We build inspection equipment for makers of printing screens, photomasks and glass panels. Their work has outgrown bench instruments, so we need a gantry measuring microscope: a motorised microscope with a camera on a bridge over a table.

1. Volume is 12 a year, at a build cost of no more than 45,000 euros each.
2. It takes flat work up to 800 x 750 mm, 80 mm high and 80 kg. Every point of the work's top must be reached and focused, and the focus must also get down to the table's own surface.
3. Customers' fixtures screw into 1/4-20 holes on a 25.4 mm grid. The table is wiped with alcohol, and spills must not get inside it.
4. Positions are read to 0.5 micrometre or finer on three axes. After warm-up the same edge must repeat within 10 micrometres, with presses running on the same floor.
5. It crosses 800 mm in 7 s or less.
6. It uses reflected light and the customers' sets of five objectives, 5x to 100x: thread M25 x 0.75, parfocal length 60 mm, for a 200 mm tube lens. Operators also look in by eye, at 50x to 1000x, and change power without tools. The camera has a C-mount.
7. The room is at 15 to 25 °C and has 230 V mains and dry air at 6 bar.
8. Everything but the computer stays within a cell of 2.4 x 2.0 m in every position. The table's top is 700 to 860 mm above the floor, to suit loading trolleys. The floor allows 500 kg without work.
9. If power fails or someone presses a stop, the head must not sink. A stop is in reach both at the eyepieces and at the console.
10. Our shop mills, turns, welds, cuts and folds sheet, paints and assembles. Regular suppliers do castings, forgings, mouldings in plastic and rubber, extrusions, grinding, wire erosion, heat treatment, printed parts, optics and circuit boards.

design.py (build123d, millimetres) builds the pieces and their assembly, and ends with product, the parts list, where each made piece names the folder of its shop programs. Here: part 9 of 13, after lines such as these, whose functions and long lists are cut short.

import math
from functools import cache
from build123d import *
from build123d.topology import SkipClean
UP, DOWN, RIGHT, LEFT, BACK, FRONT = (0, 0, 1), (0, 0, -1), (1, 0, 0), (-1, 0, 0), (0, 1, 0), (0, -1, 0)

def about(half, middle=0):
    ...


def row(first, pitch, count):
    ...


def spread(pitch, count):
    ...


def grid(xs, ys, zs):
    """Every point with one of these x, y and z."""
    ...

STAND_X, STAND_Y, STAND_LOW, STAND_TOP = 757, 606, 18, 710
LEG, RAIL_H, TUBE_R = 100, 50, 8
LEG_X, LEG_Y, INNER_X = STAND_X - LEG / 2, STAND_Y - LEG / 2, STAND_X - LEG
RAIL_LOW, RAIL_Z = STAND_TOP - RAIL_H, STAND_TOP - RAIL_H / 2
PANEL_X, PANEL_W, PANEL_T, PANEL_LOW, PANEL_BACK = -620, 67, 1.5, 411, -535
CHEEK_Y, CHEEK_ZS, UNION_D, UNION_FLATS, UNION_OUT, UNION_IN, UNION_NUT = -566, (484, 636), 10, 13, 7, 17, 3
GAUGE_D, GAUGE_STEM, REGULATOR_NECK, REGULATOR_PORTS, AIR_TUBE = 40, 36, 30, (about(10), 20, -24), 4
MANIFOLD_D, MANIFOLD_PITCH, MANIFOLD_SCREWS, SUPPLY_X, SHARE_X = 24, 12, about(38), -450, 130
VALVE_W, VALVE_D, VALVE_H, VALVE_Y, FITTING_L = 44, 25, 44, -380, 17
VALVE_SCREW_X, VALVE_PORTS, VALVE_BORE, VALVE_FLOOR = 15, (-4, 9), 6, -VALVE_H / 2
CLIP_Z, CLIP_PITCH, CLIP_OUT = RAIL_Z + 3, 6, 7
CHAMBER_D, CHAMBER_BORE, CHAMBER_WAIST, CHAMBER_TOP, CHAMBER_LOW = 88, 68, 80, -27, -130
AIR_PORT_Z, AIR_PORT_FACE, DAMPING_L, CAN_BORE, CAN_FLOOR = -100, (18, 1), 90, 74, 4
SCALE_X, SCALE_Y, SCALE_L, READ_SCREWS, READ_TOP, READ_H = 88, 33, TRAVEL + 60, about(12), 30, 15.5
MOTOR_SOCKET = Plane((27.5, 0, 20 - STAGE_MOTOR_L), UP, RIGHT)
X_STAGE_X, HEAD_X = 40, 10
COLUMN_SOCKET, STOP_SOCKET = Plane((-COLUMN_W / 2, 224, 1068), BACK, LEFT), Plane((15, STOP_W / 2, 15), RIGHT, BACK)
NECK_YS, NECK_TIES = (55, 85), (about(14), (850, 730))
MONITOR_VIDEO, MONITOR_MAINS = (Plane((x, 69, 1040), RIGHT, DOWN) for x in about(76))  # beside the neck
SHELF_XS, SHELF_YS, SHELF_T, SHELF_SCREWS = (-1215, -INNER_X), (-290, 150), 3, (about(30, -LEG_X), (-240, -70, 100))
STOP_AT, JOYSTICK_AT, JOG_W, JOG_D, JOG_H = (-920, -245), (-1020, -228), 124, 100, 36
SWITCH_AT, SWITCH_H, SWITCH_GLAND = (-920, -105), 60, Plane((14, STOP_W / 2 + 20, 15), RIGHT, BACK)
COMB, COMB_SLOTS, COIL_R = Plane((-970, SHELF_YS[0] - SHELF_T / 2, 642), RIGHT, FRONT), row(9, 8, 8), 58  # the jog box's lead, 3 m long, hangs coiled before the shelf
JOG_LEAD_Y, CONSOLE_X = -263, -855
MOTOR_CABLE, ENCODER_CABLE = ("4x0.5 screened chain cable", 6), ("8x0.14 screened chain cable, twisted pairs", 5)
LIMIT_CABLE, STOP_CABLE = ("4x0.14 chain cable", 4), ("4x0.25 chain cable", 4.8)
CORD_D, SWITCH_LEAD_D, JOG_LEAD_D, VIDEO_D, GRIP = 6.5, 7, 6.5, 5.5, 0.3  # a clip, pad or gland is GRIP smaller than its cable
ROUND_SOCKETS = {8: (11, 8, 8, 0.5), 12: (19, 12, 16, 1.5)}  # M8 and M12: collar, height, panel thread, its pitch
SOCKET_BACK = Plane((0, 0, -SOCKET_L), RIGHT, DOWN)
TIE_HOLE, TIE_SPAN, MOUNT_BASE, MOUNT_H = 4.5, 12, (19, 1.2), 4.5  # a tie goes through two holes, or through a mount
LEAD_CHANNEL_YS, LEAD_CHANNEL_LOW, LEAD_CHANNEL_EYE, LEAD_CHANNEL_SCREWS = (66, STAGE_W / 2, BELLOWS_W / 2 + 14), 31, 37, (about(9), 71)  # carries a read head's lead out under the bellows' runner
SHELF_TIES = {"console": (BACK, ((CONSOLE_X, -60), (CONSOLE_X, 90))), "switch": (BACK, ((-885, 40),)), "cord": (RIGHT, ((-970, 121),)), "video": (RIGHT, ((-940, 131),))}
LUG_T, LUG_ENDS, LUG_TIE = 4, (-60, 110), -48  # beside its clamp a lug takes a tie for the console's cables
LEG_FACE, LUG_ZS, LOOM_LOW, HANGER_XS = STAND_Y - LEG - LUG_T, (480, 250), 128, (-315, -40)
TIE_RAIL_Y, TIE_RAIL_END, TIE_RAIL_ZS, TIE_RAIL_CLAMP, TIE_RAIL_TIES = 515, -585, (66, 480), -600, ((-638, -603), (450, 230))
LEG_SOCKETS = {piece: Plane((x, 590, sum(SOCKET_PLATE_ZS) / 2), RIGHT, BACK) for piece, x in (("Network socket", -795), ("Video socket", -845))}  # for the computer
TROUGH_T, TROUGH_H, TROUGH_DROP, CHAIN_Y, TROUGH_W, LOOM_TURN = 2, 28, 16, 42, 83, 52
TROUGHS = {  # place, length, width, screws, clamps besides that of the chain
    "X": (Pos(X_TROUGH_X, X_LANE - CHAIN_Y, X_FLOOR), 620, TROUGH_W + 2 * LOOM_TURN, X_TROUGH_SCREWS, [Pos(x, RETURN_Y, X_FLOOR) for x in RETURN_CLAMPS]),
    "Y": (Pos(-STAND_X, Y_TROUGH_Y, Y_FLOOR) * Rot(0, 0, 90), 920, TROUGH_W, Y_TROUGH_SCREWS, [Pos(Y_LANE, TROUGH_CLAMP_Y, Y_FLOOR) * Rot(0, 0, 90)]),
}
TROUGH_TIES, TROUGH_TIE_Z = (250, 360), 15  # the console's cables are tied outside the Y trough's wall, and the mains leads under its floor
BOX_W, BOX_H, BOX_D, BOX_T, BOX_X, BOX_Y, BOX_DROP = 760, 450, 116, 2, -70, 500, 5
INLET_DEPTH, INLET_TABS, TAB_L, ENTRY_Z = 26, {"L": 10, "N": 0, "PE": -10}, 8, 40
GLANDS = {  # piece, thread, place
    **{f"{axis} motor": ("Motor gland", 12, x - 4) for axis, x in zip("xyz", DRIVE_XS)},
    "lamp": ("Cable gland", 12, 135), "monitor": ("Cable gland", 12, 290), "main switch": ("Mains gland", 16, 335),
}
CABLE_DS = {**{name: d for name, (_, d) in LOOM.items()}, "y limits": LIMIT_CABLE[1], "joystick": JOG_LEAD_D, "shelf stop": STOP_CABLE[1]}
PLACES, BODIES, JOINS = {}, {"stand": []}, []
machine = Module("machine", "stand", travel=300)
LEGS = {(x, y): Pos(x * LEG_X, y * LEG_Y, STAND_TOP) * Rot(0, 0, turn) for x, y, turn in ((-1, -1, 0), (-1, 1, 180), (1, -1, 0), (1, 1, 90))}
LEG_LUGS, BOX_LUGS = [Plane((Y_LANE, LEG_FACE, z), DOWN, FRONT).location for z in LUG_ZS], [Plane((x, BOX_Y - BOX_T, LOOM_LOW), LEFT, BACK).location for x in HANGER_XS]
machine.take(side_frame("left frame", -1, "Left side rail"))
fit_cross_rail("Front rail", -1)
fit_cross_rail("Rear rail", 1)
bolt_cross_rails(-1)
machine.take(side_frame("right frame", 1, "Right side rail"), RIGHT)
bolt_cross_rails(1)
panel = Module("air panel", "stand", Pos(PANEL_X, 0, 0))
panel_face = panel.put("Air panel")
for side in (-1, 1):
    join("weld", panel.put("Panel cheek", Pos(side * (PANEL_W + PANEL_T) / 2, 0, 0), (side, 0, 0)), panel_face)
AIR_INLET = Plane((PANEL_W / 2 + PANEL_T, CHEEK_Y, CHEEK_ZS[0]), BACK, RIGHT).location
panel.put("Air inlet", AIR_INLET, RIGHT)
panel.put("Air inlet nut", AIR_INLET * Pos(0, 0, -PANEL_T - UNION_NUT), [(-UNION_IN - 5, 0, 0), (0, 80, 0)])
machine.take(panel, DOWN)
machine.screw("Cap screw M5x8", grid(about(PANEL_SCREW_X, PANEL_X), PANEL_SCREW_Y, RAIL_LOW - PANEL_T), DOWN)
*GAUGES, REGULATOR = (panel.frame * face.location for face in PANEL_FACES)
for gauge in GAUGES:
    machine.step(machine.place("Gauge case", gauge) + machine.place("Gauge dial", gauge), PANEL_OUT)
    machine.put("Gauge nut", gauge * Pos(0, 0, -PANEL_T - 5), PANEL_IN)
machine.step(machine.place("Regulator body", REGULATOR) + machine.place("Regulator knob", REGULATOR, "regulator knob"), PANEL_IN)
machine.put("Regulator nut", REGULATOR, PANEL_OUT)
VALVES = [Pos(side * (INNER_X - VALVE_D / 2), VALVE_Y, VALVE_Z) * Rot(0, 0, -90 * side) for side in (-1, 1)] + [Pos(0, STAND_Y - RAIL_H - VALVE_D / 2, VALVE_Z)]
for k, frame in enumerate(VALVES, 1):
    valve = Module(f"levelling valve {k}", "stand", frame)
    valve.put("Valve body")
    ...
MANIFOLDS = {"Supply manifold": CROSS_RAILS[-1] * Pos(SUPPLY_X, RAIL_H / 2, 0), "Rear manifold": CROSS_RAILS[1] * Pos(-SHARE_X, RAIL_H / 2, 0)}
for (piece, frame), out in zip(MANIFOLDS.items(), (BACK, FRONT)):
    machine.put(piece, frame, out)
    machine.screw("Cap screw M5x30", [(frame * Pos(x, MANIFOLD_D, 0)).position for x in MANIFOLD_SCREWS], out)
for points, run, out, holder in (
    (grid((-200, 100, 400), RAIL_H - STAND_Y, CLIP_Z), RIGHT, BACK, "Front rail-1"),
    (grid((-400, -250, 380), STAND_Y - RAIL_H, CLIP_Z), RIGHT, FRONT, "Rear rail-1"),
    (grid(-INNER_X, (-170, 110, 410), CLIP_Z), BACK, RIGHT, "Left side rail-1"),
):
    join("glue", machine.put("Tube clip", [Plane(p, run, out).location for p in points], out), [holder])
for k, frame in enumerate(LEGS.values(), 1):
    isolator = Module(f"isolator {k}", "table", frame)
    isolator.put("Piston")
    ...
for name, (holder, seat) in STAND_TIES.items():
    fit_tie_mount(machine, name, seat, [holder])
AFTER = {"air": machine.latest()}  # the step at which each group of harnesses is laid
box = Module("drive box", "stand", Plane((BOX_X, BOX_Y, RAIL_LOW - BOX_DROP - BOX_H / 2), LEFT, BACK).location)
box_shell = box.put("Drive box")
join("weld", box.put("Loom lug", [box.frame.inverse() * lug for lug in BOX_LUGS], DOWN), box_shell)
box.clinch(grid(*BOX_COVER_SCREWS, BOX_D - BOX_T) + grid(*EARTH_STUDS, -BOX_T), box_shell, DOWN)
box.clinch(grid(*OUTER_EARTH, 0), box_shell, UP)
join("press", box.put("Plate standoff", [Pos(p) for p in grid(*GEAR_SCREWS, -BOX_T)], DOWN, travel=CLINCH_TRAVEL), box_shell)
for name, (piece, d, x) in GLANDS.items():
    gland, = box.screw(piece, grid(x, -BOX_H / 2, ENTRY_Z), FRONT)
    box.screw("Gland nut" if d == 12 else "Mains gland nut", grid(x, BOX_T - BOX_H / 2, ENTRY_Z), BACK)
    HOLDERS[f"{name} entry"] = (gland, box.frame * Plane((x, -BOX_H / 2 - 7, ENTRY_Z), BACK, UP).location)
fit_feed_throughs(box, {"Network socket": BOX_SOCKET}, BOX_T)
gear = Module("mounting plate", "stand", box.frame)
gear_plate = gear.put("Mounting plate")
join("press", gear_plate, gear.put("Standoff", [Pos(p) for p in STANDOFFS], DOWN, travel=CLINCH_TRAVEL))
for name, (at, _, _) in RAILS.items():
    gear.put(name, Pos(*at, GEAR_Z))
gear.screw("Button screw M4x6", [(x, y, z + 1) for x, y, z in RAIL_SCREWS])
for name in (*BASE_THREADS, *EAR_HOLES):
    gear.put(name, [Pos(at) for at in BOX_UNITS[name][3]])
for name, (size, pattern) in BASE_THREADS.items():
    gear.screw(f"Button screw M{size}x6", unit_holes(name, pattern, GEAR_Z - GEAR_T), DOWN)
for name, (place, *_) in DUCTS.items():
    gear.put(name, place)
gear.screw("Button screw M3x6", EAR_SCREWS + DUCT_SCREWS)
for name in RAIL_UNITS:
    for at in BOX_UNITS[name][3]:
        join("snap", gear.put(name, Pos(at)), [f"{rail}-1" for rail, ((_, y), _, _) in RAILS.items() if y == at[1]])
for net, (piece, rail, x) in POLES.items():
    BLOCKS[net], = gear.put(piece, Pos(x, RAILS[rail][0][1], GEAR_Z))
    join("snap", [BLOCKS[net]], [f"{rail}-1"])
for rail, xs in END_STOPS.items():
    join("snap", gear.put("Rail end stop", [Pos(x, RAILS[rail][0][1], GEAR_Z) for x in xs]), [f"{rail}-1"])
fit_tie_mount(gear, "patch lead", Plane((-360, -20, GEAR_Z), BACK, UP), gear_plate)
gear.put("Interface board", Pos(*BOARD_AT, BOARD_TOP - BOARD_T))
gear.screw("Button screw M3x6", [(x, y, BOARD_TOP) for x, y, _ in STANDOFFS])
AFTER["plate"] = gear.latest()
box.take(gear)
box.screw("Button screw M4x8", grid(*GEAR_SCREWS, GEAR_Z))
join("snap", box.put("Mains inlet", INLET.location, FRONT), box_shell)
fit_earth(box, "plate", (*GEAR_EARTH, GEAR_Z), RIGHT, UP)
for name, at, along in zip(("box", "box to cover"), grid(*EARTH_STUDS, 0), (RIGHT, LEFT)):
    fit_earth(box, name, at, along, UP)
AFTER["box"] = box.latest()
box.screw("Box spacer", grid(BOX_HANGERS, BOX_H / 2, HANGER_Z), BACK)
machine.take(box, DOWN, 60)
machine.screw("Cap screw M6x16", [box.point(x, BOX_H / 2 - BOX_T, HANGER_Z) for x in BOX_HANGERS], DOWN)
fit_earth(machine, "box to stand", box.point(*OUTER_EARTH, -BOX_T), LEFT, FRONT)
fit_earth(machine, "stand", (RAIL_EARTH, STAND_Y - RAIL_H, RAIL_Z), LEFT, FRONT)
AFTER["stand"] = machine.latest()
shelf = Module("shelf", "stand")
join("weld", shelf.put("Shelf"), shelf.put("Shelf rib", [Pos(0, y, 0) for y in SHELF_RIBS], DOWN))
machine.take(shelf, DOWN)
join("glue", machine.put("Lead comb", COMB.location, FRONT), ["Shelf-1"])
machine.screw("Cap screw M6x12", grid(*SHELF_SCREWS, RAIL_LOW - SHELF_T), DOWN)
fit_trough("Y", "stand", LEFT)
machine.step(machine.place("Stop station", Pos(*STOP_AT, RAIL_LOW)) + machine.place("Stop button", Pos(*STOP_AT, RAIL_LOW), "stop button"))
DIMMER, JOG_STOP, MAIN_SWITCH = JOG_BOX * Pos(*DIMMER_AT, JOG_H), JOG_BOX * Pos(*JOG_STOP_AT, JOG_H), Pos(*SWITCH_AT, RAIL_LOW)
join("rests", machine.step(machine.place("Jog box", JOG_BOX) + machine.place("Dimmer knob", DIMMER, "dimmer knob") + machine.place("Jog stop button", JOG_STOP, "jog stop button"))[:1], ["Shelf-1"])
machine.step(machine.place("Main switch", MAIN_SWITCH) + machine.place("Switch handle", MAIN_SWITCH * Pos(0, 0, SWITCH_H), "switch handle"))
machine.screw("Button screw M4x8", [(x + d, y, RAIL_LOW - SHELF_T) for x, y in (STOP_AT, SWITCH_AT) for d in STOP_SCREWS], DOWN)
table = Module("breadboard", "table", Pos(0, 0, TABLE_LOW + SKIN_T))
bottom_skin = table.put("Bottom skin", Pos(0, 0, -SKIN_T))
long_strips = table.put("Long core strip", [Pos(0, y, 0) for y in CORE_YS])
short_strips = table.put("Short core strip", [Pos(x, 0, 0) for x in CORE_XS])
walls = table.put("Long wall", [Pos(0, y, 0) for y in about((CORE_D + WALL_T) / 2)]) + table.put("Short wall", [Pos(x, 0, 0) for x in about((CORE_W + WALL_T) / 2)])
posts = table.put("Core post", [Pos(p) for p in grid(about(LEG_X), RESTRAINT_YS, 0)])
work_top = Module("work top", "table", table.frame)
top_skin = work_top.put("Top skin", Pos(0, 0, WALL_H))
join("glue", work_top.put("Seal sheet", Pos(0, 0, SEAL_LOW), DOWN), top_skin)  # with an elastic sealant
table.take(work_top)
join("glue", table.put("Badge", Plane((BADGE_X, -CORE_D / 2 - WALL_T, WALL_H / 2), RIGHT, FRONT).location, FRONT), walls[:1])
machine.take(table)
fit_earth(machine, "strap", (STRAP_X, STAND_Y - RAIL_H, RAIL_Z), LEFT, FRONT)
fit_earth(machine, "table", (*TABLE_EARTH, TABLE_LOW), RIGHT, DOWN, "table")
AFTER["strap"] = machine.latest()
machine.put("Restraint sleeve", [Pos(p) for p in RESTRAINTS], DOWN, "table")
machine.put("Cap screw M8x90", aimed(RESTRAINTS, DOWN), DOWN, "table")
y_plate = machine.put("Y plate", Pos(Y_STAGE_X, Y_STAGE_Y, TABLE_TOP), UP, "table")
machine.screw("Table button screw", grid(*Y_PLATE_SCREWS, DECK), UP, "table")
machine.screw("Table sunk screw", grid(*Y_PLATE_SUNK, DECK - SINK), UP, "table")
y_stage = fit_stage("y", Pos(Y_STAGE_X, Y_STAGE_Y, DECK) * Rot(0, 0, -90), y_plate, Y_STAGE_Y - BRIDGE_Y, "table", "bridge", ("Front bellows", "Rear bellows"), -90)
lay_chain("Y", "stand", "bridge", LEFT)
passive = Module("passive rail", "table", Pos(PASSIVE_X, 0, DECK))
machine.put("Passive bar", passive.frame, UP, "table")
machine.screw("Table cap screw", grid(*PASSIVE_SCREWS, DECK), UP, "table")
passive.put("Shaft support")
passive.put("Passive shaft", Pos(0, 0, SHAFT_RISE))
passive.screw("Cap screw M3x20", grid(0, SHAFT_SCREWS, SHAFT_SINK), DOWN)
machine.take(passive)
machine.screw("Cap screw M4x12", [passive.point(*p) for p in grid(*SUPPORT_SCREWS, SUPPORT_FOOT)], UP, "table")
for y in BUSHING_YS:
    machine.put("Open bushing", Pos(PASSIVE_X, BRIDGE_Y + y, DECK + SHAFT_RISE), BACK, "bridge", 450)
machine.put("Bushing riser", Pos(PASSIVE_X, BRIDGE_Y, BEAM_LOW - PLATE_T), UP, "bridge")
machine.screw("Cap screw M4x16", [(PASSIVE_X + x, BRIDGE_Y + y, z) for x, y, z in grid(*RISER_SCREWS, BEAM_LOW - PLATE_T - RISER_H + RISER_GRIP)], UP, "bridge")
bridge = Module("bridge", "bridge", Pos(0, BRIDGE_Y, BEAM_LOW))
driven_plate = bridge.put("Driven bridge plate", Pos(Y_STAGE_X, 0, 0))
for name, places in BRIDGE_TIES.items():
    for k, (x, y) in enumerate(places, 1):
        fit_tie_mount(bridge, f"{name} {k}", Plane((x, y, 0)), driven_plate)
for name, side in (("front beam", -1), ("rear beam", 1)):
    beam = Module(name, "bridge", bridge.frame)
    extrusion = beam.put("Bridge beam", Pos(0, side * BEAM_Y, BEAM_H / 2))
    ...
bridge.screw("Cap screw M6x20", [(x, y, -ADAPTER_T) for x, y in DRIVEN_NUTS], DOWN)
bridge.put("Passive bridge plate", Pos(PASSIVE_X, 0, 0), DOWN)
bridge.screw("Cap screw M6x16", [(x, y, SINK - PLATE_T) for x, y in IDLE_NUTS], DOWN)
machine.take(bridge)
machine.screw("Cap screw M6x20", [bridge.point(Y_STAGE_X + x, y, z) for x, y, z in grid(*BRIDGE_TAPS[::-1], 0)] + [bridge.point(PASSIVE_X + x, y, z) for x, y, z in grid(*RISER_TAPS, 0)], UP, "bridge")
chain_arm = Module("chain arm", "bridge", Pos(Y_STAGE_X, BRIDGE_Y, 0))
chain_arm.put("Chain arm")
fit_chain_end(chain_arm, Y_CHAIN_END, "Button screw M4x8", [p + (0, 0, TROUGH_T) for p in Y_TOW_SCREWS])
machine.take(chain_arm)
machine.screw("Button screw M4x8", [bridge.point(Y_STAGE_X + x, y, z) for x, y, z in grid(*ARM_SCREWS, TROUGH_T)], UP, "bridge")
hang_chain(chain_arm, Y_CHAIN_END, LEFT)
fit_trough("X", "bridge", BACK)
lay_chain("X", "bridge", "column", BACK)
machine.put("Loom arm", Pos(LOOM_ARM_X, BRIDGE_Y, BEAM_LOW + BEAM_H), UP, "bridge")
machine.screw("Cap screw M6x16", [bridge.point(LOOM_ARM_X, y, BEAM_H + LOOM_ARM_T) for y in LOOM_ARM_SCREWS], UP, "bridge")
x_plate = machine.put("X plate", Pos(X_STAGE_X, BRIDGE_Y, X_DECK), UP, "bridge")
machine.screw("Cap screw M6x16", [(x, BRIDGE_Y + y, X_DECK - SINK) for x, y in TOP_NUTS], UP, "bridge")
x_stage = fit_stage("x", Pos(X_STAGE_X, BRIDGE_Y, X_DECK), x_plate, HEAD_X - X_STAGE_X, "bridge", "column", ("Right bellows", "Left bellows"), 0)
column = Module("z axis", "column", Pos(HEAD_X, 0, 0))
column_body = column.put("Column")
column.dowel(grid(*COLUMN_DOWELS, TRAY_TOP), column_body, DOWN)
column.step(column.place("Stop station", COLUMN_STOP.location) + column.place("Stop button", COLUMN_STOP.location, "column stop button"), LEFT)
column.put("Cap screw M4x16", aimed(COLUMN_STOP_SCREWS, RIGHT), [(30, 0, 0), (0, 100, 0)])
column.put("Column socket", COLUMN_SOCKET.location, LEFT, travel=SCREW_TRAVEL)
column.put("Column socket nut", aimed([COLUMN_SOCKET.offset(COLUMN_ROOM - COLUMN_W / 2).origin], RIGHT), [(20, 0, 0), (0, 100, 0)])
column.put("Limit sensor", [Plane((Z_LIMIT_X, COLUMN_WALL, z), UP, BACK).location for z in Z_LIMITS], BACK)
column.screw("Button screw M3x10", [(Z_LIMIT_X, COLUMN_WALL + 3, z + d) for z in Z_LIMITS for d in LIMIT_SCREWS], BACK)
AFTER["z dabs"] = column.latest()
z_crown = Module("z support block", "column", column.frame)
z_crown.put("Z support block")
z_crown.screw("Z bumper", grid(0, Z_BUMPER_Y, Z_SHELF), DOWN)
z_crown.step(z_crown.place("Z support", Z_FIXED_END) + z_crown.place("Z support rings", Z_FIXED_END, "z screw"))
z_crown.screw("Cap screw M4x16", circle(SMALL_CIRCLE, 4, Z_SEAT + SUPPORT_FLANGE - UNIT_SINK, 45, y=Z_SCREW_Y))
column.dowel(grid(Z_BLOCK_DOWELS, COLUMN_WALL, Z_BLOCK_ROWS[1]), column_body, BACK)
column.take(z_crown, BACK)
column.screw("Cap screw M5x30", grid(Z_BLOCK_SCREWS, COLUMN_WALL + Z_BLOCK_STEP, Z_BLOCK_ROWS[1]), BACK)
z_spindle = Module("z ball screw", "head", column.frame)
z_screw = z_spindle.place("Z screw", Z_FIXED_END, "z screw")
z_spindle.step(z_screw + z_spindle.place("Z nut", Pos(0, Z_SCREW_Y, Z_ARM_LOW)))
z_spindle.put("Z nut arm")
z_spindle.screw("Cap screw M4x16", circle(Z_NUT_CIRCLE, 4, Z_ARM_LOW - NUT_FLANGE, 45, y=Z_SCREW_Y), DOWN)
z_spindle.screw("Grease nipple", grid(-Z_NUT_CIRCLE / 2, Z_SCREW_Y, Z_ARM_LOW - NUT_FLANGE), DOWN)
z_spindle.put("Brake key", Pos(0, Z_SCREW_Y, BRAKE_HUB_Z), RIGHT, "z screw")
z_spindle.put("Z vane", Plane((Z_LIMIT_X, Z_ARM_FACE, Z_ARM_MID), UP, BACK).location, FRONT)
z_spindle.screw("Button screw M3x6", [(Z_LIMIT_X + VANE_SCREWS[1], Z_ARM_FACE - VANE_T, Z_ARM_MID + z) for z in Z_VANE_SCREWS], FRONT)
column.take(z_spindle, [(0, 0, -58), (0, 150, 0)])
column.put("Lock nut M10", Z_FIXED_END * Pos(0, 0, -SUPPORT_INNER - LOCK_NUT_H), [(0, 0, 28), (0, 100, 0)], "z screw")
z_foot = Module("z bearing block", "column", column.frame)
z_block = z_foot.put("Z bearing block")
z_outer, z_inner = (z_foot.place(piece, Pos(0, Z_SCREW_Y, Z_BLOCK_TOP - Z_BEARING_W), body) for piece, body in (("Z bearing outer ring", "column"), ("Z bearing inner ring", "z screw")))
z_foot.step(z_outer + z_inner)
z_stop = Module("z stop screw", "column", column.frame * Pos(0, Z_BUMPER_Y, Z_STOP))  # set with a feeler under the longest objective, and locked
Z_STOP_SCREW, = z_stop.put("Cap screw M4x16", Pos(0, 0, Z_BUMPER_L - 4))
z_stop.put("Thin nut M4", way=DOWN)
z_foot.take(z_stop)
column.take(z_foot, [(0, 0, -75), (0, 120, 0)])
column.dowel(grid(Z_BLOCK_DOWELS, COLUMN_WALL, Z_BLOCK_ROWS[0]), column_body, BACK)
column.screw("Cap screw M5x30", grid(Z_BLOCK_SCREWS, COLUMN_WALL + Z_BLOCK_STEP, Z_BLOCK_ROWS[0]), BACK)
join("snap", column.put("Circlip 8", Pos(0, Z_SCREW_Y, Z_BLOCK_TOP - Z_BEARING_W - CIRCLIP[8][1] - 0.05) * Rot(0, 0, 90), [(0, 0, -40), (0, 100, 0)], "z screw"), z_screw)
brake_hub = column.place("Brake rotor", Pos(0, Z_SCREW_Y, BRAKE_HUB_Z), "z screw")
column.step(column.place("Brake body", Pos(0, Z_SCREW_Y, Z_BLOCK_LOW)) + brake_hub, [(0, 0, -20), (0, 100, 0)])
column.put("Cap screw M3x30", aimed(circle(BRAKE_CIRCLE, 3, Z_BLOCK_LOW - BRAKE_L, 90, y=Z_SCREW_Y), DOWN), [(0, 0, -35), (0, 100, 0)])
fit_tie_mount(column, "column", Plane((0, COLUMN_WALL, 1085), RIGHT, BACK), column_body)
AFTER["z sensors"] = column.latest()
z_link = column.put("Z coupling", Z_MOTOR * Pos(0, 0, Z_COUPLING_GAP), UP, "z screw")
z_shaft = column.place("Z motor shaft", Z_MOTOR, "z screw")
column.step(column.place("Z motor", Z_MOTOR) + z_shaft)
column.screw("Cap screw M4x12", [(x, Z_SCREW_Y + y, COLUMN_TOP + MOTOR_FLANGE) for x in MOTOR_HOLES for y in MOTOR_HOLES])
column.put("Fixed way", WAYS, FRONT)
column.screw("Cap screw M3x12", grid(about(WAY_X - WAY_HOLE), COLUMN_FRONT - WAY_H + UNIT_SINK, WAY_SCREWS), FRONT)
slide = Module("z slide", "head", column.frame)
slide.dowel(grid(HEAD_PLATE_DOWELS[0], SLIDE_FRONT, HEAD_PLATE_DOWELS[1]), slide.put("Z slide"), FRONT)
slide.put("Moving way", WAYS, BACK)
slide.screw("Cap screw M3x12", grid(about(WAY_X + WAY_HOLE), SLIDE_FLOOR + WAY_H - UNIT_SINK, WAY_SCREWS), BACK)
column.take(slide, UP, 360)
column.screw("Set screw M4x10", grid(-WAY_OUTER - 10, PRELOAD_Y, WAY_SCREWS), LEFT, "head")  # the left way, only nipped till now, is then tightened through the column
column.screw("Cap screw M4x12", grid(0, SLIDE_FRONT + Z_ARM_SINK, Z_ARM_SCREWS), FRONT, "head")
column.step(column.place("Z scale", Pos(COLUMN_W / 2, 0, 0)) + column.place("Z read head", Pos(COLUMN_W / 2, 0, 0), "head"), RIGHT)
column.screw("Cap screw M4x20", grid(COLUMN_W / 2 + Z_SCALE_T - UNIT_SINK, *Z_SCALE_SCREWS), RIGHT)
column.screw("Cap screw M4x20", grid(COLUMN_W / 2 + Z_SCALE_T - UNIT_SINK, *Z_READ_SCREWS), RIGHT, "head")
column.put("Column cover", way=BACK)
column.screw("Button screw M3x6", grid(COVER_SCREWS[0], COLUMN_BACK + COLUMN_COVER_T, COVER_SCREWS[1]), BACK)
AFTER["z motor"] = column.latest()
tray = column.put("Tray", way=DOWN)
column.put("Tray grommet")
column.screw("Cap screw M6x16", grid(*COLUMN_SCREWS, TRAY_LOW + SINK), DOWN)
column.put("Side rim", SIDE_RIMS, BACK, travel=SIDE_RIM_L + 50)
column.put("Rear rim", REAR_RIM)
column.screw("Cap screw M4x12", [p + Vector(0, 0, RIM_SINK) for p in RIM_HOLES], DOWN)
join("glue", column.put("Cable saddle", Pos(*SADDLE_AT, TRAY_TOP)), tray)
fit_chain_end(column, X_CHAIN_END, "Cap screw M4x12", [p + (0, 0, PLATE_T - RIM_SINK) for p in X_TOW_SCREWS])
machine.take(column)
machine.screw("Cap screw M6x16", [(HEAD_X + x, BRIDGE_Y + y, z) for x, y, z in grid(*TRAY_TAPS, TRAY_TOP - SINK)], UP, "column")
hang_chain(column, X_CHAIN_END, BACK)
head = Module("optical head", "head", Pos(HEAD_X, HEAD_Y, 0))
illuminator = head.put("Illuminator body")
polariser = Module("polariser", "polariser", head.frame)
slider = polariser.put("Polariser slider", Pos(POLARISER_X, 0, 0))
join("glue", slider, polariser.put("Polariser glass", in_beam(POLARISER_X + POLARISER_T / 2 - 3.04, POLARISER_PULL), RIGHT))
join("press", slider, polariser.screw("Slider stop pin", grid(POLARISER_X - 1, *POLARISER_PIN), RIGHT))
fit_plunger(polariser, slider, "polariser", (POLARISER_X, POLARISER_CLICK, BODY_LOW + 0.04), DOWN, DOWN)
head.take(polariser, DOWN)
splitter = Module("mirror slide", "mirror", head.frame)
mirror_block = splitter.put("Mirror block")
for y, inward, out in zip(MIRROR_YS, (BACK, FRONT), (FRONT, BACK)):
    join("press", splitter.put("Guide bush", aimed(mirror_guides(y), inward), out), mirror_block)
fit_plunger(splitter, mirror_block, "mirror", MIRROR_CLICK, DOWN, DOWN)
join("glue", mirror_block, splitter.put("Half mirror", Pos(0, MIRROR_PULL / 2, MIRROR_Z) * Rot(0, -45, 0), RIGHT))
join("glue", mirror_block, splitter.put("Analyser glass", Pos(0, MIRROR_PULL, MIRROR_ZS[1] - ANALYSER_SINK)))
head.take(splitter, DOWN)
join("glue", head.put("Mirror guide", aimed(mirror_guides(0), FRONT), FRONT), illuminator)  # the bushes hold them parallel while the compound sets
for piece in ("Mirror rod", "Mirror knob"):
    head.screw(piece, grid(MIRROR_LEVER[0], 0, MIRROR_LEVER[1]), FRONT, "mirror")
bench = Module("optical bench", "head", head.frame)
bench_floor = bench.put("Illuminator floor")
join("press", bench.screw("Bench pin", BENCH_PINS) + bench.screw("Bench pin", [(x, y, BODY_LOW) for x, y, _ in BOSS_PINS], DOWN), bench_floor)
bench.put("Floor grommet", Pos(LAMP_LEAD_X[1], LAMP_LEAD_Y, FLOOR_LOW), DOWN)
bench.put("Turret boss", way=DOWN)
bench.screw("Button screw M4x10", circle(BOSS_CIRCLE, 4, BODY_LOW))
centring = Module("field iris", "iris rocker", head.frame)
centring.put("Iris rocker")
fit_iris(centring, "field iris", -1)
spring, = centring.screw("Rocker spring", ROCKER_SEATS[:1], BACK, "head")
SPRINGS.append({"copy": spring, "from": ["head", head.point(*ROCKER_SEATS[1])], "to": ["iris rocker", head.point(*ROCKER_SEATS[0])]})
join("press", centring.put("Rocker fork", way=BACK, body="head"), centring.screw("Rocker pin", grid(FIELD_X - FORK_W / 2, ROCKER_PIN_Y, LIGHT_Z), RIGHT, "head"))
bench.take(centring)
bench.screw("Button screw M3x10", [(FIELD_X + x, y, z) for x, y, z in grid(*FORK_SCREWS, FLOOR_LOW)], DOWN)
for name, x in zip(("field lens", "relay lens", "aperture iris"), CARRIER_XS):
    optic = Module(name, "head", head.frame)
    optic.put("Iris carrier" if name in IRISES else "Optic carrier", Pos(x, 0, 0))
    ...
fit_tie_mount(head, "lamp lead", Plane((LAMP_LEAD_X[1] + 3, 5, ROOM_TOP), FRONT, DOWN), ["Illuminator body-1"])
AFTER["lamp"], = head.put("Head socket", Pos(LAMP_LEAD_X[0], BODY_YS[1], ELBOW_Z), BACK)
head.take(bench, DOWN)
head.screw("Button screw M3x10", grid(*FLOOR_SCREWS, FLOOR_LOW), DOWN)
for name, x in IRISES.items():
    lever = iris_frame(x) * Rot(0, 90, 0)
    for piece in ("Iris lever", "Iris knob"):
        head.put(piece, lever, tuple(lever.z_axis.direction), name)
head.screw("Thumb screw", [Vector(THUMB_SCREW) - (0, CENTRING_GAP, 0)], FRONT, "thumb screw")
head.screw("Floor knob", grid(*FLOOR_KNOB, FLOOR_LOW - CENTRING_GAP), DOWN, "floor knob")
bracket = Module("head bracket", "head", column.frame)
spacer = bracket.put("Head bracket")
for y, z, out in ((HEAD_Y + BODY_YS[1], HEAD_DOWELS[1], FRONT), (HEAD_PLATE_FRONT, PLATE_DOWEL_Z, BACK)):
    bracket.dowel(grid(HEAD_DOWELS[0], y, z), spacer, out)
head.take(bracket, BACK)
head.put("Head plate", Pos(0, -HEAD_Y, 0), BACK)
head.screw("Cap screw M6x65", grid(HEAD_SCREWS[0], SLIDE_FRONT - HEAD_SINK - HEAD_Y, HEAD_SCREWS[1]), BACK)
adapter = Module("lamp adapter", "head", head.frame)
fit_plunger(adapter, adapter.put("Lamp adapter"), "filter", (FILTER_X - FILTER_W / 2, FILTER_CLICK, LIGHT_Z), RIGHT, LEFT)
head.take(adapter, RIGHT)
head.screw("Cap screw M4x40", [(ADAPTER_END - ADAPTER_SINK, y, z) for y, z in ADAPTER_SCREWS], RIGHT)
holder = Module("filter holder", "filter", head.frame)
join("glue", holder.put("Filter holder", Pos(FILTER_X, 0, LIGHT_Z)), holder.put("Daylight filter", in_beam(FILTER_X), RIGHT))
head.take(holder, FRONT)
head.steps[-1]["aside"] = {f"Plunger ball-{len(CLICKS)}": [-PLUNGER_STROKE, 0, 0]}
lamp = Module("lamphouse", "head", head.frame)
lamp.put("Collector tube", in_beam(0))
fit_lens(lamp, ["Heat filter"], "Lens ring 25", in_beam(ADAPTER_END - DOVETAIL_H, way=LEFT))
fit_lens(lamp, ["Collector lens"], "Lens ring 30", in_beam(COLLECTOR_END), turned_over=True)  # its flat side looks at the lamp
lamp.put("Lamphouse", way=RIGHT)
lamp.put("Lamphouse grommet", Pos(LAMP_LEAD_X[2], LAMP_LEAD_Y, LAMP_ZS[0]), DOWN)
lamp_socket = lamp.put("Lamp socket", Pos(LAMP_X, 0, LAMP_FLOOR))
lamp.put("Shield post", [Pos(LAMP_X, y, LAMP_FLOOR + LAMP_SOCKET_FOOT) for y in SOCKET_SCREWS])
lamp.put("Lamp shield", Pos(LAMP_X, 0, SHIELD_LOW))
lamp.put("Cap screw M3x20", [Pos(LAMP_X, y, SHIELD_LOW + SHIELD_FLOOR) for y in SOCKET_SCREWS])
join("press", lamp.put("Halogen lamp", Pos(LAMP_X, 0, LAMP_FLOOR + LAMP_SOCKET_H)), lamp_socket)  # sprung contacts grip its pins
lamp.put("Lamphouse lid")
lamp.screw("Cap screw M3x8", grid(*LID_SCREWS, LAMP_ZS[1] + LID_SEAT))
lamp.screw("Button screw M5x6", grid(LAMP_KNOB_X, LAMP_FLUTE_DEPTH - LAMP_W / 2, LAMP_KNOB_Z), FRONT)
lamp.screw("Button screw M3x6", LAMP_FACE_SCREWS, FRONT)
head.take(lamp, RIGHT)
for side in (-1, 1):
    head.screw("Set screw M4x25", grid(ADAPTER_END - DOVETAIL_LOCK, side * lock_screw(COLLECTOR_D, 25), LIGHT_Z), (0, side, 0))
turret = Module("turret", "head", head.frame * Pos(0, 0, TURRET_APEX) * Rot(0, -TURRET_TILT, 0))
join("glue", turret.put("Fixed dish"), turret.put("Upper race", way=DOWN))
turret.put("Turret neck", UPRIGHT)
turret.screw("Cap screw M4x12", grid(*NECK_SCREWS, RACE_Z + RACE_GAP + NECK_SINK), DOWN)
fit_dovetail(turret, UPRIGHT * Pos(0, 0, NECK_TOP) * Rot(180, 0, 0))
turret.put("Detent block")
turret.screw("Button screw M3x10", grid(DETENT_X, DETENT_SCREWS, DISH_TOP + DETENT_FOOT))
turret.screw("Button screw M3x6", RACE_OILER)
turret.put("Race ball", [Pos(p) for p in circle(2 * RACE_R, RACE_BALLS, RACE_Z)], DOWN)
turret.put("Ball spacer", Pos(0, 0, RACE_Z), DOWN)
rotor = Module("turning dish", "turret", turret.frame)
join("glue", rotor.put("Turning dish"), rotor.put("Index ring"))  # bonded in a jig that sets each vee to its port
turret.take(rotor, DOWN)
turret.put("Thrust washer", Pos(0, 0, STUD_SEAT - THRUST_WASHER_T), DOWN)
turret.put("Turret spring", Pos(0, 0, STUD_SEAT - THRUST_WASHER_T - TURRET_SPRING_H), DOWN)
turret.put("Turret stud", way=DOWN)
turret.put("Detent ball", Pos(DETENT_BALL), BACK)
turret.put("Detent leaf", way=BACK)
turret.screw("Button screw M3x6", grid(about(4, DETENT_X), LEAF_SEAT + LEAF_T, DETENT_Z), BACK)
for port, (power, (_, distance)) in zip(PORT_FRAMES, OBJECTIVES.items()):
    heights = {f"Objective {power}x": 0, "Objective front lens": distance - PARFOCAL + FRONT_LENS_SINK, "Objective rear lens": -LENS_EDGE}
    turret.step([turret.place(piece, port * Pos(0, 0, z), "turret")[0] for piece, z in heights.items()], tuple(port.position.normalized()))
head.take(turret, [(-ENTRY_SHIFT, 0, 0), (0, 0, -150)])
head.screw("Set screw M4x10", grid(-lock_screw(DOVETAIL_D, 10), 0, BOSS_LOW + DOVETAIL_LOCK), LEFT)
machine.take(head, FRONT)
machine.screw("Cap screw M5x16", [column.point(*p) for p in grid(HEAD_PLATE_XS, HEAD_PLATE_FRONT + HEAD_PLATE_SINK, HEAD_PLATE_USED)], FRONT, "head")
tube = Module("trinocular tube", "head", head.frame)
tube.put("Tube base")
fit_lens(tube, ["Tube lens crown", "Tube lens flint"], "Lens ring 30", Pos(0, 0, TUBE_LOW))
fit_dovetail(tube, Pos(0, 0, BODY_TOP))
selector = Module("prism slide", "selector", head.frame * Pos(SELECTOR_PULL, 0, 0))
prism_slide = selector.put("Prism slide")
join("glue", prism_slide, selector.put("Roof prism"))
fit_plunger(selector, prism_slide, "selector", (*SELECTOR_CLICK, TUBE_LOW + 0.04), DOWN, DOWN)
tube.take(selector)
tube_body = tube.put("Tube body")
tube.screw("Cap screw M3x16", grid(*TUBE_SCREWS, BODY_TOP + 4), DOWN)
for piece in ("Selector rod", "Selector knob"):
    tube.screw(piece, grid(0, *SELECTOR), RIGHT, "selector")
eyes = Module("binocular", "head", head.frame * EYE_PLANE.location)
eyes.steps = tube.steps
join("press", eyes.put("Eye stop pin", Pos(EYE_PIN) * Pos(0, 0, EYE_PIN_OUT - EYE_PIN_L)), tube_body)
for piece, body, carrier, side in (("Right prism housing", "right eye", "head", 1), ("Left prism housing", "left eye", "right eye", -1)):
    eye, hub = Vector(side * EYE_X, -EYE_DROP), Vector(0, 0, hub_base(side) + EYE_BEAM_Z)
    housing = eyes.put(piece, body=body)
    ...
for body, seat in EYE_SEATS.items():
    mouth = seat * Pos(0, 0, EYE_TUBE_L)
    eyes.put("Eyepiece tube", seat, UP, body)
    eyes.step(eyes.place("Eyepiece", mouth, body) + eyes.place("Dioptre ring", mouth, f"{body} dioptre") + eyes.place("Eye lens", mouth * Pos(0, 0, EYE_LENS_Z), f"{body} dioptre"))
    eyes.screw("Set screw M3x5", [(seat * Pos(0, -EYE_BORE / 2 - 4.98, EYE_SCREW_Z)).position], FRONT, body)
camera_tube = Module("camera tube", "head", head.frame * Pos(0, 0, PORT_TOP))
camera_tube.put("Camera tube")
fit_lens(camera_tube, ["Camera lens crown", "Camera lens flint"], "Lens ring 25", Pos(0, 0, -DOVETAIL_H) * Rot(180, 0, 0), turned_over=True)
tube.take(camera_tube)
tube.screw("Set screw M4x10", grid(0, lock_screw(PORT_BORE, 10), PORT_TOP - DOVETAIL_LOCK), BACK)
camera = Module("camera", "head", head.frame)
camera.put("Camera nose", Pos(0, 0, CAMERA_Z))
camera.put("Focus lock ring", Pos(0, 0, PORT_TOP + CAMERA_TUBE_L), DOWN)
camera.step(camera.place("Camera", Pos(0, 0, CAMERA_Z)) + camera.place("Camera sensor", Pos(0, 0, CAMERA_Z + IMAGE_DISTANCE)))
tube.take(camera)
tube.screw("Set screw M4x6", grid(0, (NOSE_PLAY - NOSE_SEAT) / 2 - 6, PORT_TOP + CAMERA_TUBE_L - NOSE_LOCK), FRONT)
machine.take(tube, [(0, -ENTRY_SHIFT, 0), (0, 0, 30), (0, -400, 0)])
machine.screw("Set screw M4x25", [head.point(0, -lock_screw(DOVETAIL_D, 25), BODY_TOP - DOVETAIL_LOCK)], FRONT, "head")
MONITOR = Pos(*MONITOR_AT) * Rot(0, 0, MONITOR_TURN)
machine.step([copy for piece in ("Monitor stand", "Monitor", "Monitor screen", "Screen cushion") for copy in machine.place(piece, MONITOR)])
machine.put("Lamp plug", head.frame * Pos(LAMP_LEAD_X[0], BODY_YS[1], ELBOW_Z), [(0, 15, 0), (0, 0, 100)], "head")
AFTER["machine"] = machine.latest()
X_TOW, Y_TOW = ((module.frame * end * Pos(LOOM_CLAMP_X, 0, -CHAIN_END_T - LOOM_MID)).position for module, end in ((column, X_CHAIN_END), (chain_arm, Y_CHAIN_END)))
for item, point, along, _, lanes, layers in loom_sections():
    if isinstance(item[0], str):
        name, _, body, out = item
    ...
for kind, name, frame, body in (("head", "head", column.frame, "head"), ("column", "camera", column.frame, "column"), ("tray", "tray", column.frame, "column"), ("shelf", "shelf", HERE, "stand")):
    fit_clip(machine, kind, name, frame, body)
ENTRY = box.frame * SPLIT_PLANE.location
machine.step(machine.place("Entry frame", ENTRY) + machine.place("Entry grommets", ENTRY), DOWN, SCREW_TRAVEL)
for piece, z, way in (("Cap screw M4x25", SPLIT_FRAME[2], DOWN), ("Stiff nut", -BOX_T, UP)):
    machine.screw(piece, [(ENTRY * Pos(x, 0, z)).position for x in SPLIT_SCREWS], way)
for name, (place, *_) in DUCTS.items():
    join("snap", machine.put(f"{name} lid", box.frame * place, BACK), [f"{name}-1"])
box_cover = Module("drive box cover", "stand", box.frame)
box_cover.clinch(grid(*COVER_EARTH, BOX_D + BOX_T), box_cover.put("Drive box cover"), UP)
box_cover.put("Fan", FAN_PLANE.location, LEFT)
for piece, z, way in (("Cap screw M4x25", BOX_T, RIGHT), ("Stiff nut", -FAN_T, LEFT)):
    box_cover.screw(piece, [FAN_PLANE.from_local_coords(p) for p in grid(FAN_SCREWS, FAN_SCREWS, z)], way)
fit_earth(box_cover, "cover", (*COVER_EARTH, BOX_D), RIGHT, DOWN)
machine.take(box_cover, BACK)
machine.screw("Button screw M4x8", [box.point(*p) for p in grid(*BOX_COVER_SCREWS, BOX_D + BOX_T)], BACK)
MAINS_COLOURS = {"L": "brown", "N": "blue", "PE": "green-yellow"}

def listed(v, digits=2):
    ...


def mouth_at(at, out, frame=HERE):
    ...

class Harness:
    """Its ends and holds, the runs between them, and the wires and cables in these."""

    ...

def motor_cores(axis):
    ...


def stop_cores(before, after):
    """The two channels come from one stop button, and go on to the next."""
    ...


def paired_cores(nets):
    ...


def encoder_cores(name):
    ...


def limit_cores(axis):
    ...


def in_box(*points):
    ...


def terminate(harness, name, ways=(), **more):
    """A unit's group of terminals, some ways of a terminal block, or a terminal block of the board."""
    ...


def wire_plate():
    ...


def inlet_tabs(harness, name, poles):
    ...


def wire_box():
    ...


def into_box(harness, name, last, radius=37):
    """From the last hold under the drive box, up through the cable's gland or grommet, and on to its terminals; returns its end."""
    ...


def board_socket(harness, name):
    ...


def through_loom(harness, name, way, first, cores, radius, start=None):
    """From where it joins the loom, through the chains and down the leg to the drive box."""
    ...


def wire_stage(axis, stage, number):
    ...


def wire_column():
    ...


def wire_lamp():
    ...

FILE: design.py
def stage_plugs(harness, axis, stage, number):
    """The motor's, and that of the limit sensors."""
    motor = PLACES["Stage motor"][number - 1] * MOTOR_SOCKET.location * Pos(0, 0, ROUND_SOCKETS[12][1])
    return harness[0].end("motor", f"Stage motor-{number}", "M12 4", motor), harness[1].end("limits", f"Stage socket-{number}", "M8 4", PLACES["Stage socket"][number - 1] * Pos(0, 0, ROUND_SOCKETS[8][1]))


def read_head(axis, number):
    """Its lead comes out between the guide blocks, and leaves the carriage's middle in a channel, clear of both bellows' cuffs."""
    harness, frame, channel = Harness(f"{axis.upper()} scale", "machine"), PLACES["Carriage"][number - 1], AFTER[f"{axis} channel"]
    harness.end("head", f"Read head-{number}", "lead", mouth_at((SCALE_X - 18, SCALE_Y, READ_TOP - 5), LEFT, frame))
    root = harness.hold("channel", (0, LEAD_CHANNEL_SCREWS[1], LEAD_CHANNEL_EYE), BACK, frame, by=channel)
    tie = harness.hold("channel tie", (0, LEAD_CHANNEL_YS[2] - 6, LEAD_CHANNEL_EYE), BACK, frame, tie=channel, after=channel)
    harness.run("head", 8, listed(frame * Pos(0, SCALE_Y, LEAD_CHANNEL_EYE)), root, radius=30)
    harness.run(root, tie, radius=30, **{"in": channel})
    return harness, [tie]


def wire_bridge():
    def into_y_chain(y, z):
        """Out between the beams, and round under their ends."""
        return lambda lane: [(lane.X, y, z), *[(lane.X, 306, high, (z - lane.Z) / 2) for high in (z, lane.Z)]]

    harness, way = read_head("x", 2)
    through_loom(harness, "x scale", lambda lane: [*way, 8, (HEAD_X, lane.Y, lane.Z)], "x tow", encoder_cores("x scale"), 30)
    harness, way = read_head("y", 1)
    first, second = (harness.mount(f"tie {k}", f"y scale {k}", CABLE_DS["y scale"], -1) for k in (1, 2))
    turn = [(-500, y, z, 29) for _, y, z in (harness.at(way[-1]), harness.at(first))]
    through_loom(harness, "y scale", lambda lane: [*way, *turn, first, 20, 20, second, *into_y_chain(*tuple(harness.at(second))[1:])(lane)], "y tow", encoder_cores("y scale"), 29)
    motor, limits = Harness("X motor", "machine"), Harness("X limits", "machine")
    stage_plugs((motor, limits), "x", x_stage, 2)
    through_loom(motor, "x motor", lambda lane: ["motor", 35, (lane.X, 345, 880), (lane.X, 290, lane.Z)], "y tow", motor_cores("x"), 34)
    tie = limits.mount("tie", "x limits 1", CABLE_DS["x limits"], -1)
    through_loom(limits, "x limits", lambda lane: ["limits", 16, (-632, 180, 929), (-642, 214, 922), 25, tie, *into_y_chain(*tuple(limits.at(tie))[1:])(lane)], "y tow", limit_cores("x"), 16)


# ---- From the shelf: the console's cables go outside the Y trough, and the mains leads under it
DIMMER_NETS = ("DIM_10V", "DIM_SET", "DIM_0V")


def shelf_ties(harness, name, d):
    along, places = SHELF_TIES[name]
    return [harness.hold(f"{name} tie {k}", (x, y, RAIL_LOW + d / 2), along, tie="Shelf-1") for k, (x, y) in enumerate(places, 1)]


def from_monitor(harness, name, by, mouth, x, d):
    """Down the monitor's neck, and behind its foot to a tie on the shelf."""
    ties = [harness.hold(f"neck tie {k}", (x, NECK_YS[1] - MOUNT_BASE[1] + MOUNT_H + d / 2, z), DOWN, MONITOR, tie="Monitor stand-1") for k, z in enumerate(NECK_TIES[1], 1)]
    tie, = shelf_ties(harness, name, d)
    behind = listed(MONITOR * Pos(math.copysign(64, x), NECK_YS[1] + 14, 925))
    return [harness.end("monitor", "Monitor-1", by, MONITOR * mouth.location), 20, behind, 28, *ties, 35, (harness.at(ties[1]).X, *tuple(harness.at(tie))[1:]), tie]


def rail_ties(harness, x, d):
    return [harness.hold(f"rail tie {k}", (x, TIE_RAIL_Y + LUG_T + d / 2, z), DOWN, tie="Tie rail-1") for k, z in enumerate(TIE_RAIL_TIES[1], 1)]


def wire_console():
    harness, d, low = Harness("Console and Y stage", "machine"), 12, LOOM_LOW + LUG_TIE
    on_shelf = shelf_ties(harness, "console", 10)
    trough = [harness.hold(f"trough tie {k}", (y, TROUGH_W + (TROUGH_T + d) / 2, TROUGH_TIE_Z), RIGHT, TROUGHS["Y"][0], tie="Y trough-1") for k, y in enumerate(TROUGH_TIES, 1)]
    lugs = [harness.hold(f"lug tie {k}", (0, LUG_TIE, d / 2 + (k > 2)), RIGHT if k < 3 else LEFT, lug, tie=f"Loom lug-{k}") for k, lug in enumerate(LEG_LUGS + BOX_LUGS, 1)]
    rail = harness.hold("low tie", (TIE_RAIL_CLAMP, TIE_RAIL_Y - d / 2, low), RIGHT, tie="Tie rail-1")
    joined, to_gland, to_frame = (harness.hold(f"fork {k}", harness.at(lug) + (x, 0, 0), RIGHT) for k, (lug, x) in enumerate(((lugs[2], -60), (lugs[2], 110), (lugs[3], 45)), 1))
    (x, _, high), (leg_x, leg_y, _) = harness.at(trough[0]), harness.at(lugs[0])
    jog = harness.end("jog", "Jog box-1", "lead", mouth_at((JOYSTICK_AT[0] - JOG_W / 2, JOG_LEAD_Y, RAIL_LOW + JOG_LEAD_D / 2), LEFT))
    slots, coil = [harness.hold(f"comb {k}", (0, 0, z), RIGHT, COMB.location, by="Lead comb-1") for k, z in enumerate(COMB_SLOTS[::-1], 1)], []
    for slot, following in zip(slots, slots[1:]):
        below = (harness.at(slot) + harness.at(following)) / 2 - (0, 0, 2 * COIL_R)
        coil += [slot, COIL_R, *[below + (side, 0, 0) for side in about(-COIL_R)], COIL_R]
    harness.run(jog, 45, 155, *coil, slots[-1], radius=COIL_R)
    harness.run(slots[-1], (CONSOLE_X, harness.at(slots[-1]).Y, RAIL_LOW + 6), harness.grip("shelf clip", "shelf"), *on_shelf, 30, 40, *trough,
                (x, leg_y, high, 50), *lugs[:2], (leg_x, leg_y, low, 50), (-680, leg_y, low), 30, rail, 60, 60, joined, lugs[2], to_gland, lugs[3], to_frame, radius=37)
    stop = harness.end("stop", "Stop station-1", "M12 4", Pos(*STOP_AT, RAIL_LOW) * STOP_SOCKET.location * Pos(0, 0, ROUND_SOCKETS[12][1]), exit=list(RIGHT))
    harness.run(stop, (CONSOLE_X + 6, *tuple(harness.at(stop))[1:]), 30, on_shelf[0], radius=20)
    way = from_monitor(harness, "video", "HDMI", MONITOR_VIDEO, NECK_TIES[0][0], VIDEO_D)
    harness.run(*way, 15, (x, harness.at(way[-1]).Y, high + 2), trough[0], radius=28)
    video = harness.end("video", "Video socket-1", "HDMI", LEG_SOCKETS["Video socket"].location * SOCKET_BACK.location)
    harness.run(lugs[0], (leg_x, leg_y, harness.at(video).Z), video, radius=30)
    stage_plugs((harness, harness), "y", y_stage, 1)
    leg, down = harness.mount("leg tie", "leg", 9), rail_ties(harness, TIE_RAIL_TIES[0][0], 9)  # the loops to the stage take up the table's float
    harness.run("motor", 110, 55, leg, 25, 25, *down, (*tuple(harness.at(down[1]))[:2], low, 50), (-500, harness.at(down[1]).Y, low), 45, joined, radius=36)
    harness.run("limits", 30, (-665, 690, 635), 60, leg, radius=25)
    harness.cable(MOTOR_CABLE, "motor", into_box(harness, "y motor", to_gland), motor_cores("y"))
    harness.cable(LIMIT_CABLE, "limits", into_box(harness, "y limits", to_frame), limit_cores("y"))
    harness.cable(STOP_CABLE, stop, into_box(harness, "shelf stop", to_frame), stop_cores("A", "B"))
    harness.cable(("HDMI cable", VIDEO_D), "monitor", video)
    stick = ["+5V", "GND", *[f"JOYSTICK_{axis}_IN" for axis in "XYZ"]]
    cores = paired_cores([*stick, *[net for net, *_ in stop_cores("C", "D")], "RESET_A", "RESET_B", *DIMMER_NETS])
    harness.cable(("14x0.14 screened cable", JOG_LEAD_D), jog, into_box(harness, "joystick", to_frame), cores)
    board, field = board_socket(harness, "joystick"), terminate(harness, "field jog")
    harness.run("strip", 45, 28, board, radius=12)
    harness.run("strip", 15, 25, field, radius=12)
    harness.wires += [[net, f"strip.{k}", f"{board}.{k}" if k <= len(stick) else f"{field}.{k - len(stick)}", f"0.14 mm2 {colour}", amps] for net, k, _, colour, amps in cores]


def wire_mains():
    harness, d = Harness("Mains leads", "machine"), 11.5
    trough = [harness.hold(f"trough tie {k}", (y, CHAIN_Y, -TROUGH_T - d / 2), RIGHT, TROUGHS["Y"][0], tie="Y trough-1") for k, y in enumerate(TROUGH_TIES, 1)]
    down, (tie,) = rail_ties(harness, TIE_RAIL_TIES[0][1], d), shelf_ties(harness, "switch", SWITCH_LEAD_D)
    (x, _, z), (rail_x, rail_y, _), past_shelf = harness.at(trough[0]), harness.at(down[0]), SHELF_YS[1] + 35
    switch = harness.end("switch", "Main switch-1", "lead", MAIN_SWITCH * SWITCH_GLAND.location)
    harness.run(switch, 20, 25, tie, (harness.at(tie).X, past_shelf, z + 2), (x, past_shelf, z), *trough, (x, 400, z, 45), (x, 430, 545, 45), (rail_x, 440, 545, 45), (rail_x, rail_y, 545, 40), *down, radius=28)
    way = from_monitor(harness, "cord", "C13", MONITOR_MAINS, NECK_TIES[0][1], CORD_D)
    harness.run(*way, 75, (harness.at(way[-1]).X + 75, past_shelf + 9, z), (x, past_shelf + 9, z), trough[0], radius=26)
    for name, low in (("main switch", 150), ("monitor", 135)):
        entry = harness.grip(f"{name} entry", f"{name} entry")
        strip = harness.strip(f"{name} strip", (GLANDS[name][2], 18 - BOX_H / 2, ENTRY_Z), BACK, box.frame)
        harness.run(down[1], (rail_x, rail_y, low), (*tuple(harness.at(entry))[:2], low), entry, strip, radius=30)
    cores = [(net, k, k, colour, 6) for k, (net, colour) in enumerate((("L_IN", "brown"), ("N_IN", "blue"), ("L_ON", "black"), ("N_ON", "grey")), 1)]
    harness.cable(("4x1 mains cable, 500 V", SWITCH_LEAD_D), switch, "main switch strip", cores)
    harness.run("main switch strip", 15, *in_box((328, -160, 62), (305, -160, 85)), inlet_tabs(harness, "inlet", "LN"), radius=9)
    harness.run("main switch strip", 20, 20, terminate(harness, "breaker line"), radius=9)
    harness.wires += [[net, f"main switch strip.{k}", f"{'inlet' if k < 3 else 'breaker line'}.{net[0]}", f"1 mm2 600 V {colour}", amps] for net, k, _, colour, amps in cores]
    cores = [(net, net, k, colour, 0.5) for k, (net, colour) in enumerate(MAINS_COLOURS.items(), 1)]
    harness.cable(("3x1 mains cord, 500 V", CORD_D), "monitor", "monitor strip", cores)
    for net, _, k, colour, amps in cores:
        way = 4 if net == "PE" else 1
        end = terminate(harness, f"{net} block", [way])
        harness.run("monitor strip", 45, harness.at(end) + Vector(box.way((0, -30, 15))), 15, end, radius=9, spare=15 * (net == "PE"))  # the earth core is the last to pull tight
        harness.wires.append([net, f"monitor strip.{k}", f"{end}.{way}", f"1 mm2 600 V {colour}", amps])


# ---- Air hoses
TUBE_X, TUBE_Y, TUBE_ZS = CLIP_OUT - INNER_X, STAND_Y - RAIL_H - CLIP_OUT, row(CLIP_Z - CLIP_PITCH, CLIP_PITCH, 3)


def valve_port(k, port):
    return mouth_at((0, -VALVE_D / 2 - FITTING_L, VALVE_PORTS[port]), FRONT, VALVES[k])


def hose(name, start, way, end):
    """Each end: its copy and its mouth. On the way, a pair is a tube clip's number and its slot, and a name is a tie mount."""
    harness, items = Harness(f"Air to {name}", "air"), []
    for item in way:
        if isinstance(item, str):
            item = harness.mount(item, item, AIR_TUBE)
        elif isinstance(item, tuple) and len(item) == 2:
            clip = PLACES["Tube clip"][item[0] - 1] * Pos(0, 0, CLIP_OUT)
            item = harness.hold(f"clip {item[0]}", (clip.position.X, clip.position.Y, TUBE_ZS[item[1]]), clip.x_axis.direction, by=f"Tube clip-{item[0]}")
        items.append(item)
    harness.run(harness.end("from", start[0], "fitting", start[1]), *items, harness.end("to", end[0], "fitting", end[1]), radius=11 * AIR_TUBE)
    harness.cable(("PU hose 4 mm, white", AIR_TUBE), "from", "to")


def lay_hoses():
    supply, shared = ([(f"{piece}-1", mouth_at((x, MANIFOLD_D, 0), BACK, frame)) for x in spread(MANIFOLD_PITCH, ports)] for (piece, frame), ports in zip(MANIFOLDS.items(), (5, 4)))
    outlets, inlets = ([(f"Air fitting-{2 * k + port + 1}", valve_port(k, port)) for k in range(3)] for port in (0, 1))
    legs = [(f"Air restrictor-{k}", mouth_at((0, CHAMBER_WAIST / 2 - 1 + FITTING_L, AIR_PORT_Z), BACK, leg)) for k, leg in enumerate(LEGS.values(), 1)]
    gauges = [(f"Gauge case-{k}", mouth_at((0, 0, -GAUGE_STEM), DOWN, gauge)) for k, gauge in enumerate(GAUGES, 1)]
    regulator = [("Regulator body-1", mouth_at(port, BACK, REGULATOR)) for port in grid(*REGULATOR_PORTS)]

    def round_the_back(k):
        """In the clips of the left and the rear rail."""
        return [(TUBE_X, -230, TUBE_ZS[k]), (7, k), (8, k), (9, k), (TUBE_X, 450, TUBE_ZS[k]), (-440, TUBE_Y, TUBE_ZS[k]), (4, k), (5, k)]

    low, middle, high = TUBE_ZS
    hose("regulator", ("Air inlet-1", mouth_at((0, 0, -UNION_IN), DOWN, panel.frame * AIR_INLET)), [36, (-634, -515, 560), (-634, -515, 625), 30], regulator[0])
    hose("supply manifold", regulator[1], [30, (-600, -460, 675), 72], supply[0])
    hose("supply gauge", gauges[1], [15, (PANEL_X, -405, 500, 85), 70, "gauge tie", 25, (-560, -500, 698), 45], supply[1])
    hose("float gauge", gauges[0], [36, 60, "panel tie", 70, 55, "valve tie", 50, (-645, -310, 655), *round_the_back(1), *grid(-130, (TUBE_Y, 440), middle), 92], shared[2])
    hose("left valve", inlets[0], [50, 152], supply[2])
    hose("right valve", inlets[1], [50, (460, -TUBE_Y, high), (3, 2), (2, 2), (1, 2), (-335, -TUBE_Y, high), (-335, -460, RAIL_Z), 72], supply[4])
    hose("rear valve", inlets[2], [54, *grid(-90, (460, TUBE_Y), high), *round_the_back(2)[::-1], (-560, -300, high), 210], supply[3])
    hose("rear manifold", outlets[2], [50, 65], shared[3])
    hose("front left isolator", outlets[0], [50, (-568, -315, 615), 185], legs[0])
    hose("front right isolator", outlets[1], [50, (568, -315, 615), 185], legs[2])
    hose("rear left isolator", shared[1], [110, *grid(-170, (422, TUBE_Y), low), (5, 0), (4, 0), (-440, TUBE_Y, low), (-600, 402, 570), 98], legs[1])
    hose("rear right isolator", shared[0], [72, *grid(238, (460, TUBE_Y), low), (6, 0), (420, TUBE_Y, low), (490, TUBE_Y, 620), 70], legs[3])


lay_hoses()
wire_plate()
wire_box()
wire_stage("y", y_stage, 1)
wire_stage("x", x_stage, 2)
wire_column()
wire_lamp()
wire_bridge()
wire_console()
wire_mains()


# ======== Pieces

STEEL, SHEET, ALUMINIUM = "mild steel S235", "steel DC01", "aluminium 6061-T6"
WHITE, IVORY, CHARCOAL, BLACK = "#f1f1ee paint", "#ecebe6 paint", "#38383a paint", "black anodised"
GAUGE = "panel pressure gauge 40, 0 to 10 bar, push-in back entry"
FILTER_REGULATOR = "miniature filter-regulator, 0.5 to 7 bar, 5 micron, panel mount"
PROFILE_RAIL = "profile rail and carriage 15, standard, 1170 long, 11.4 kN"
LONG_BALL_SCREW, SHORT_BALL_SCREW = "ball screw and nut 16 x 10, thread 1195 long, 10.8 kN", "ball screw and nut 12 x 4, thread 220 long, 8.8 kN"
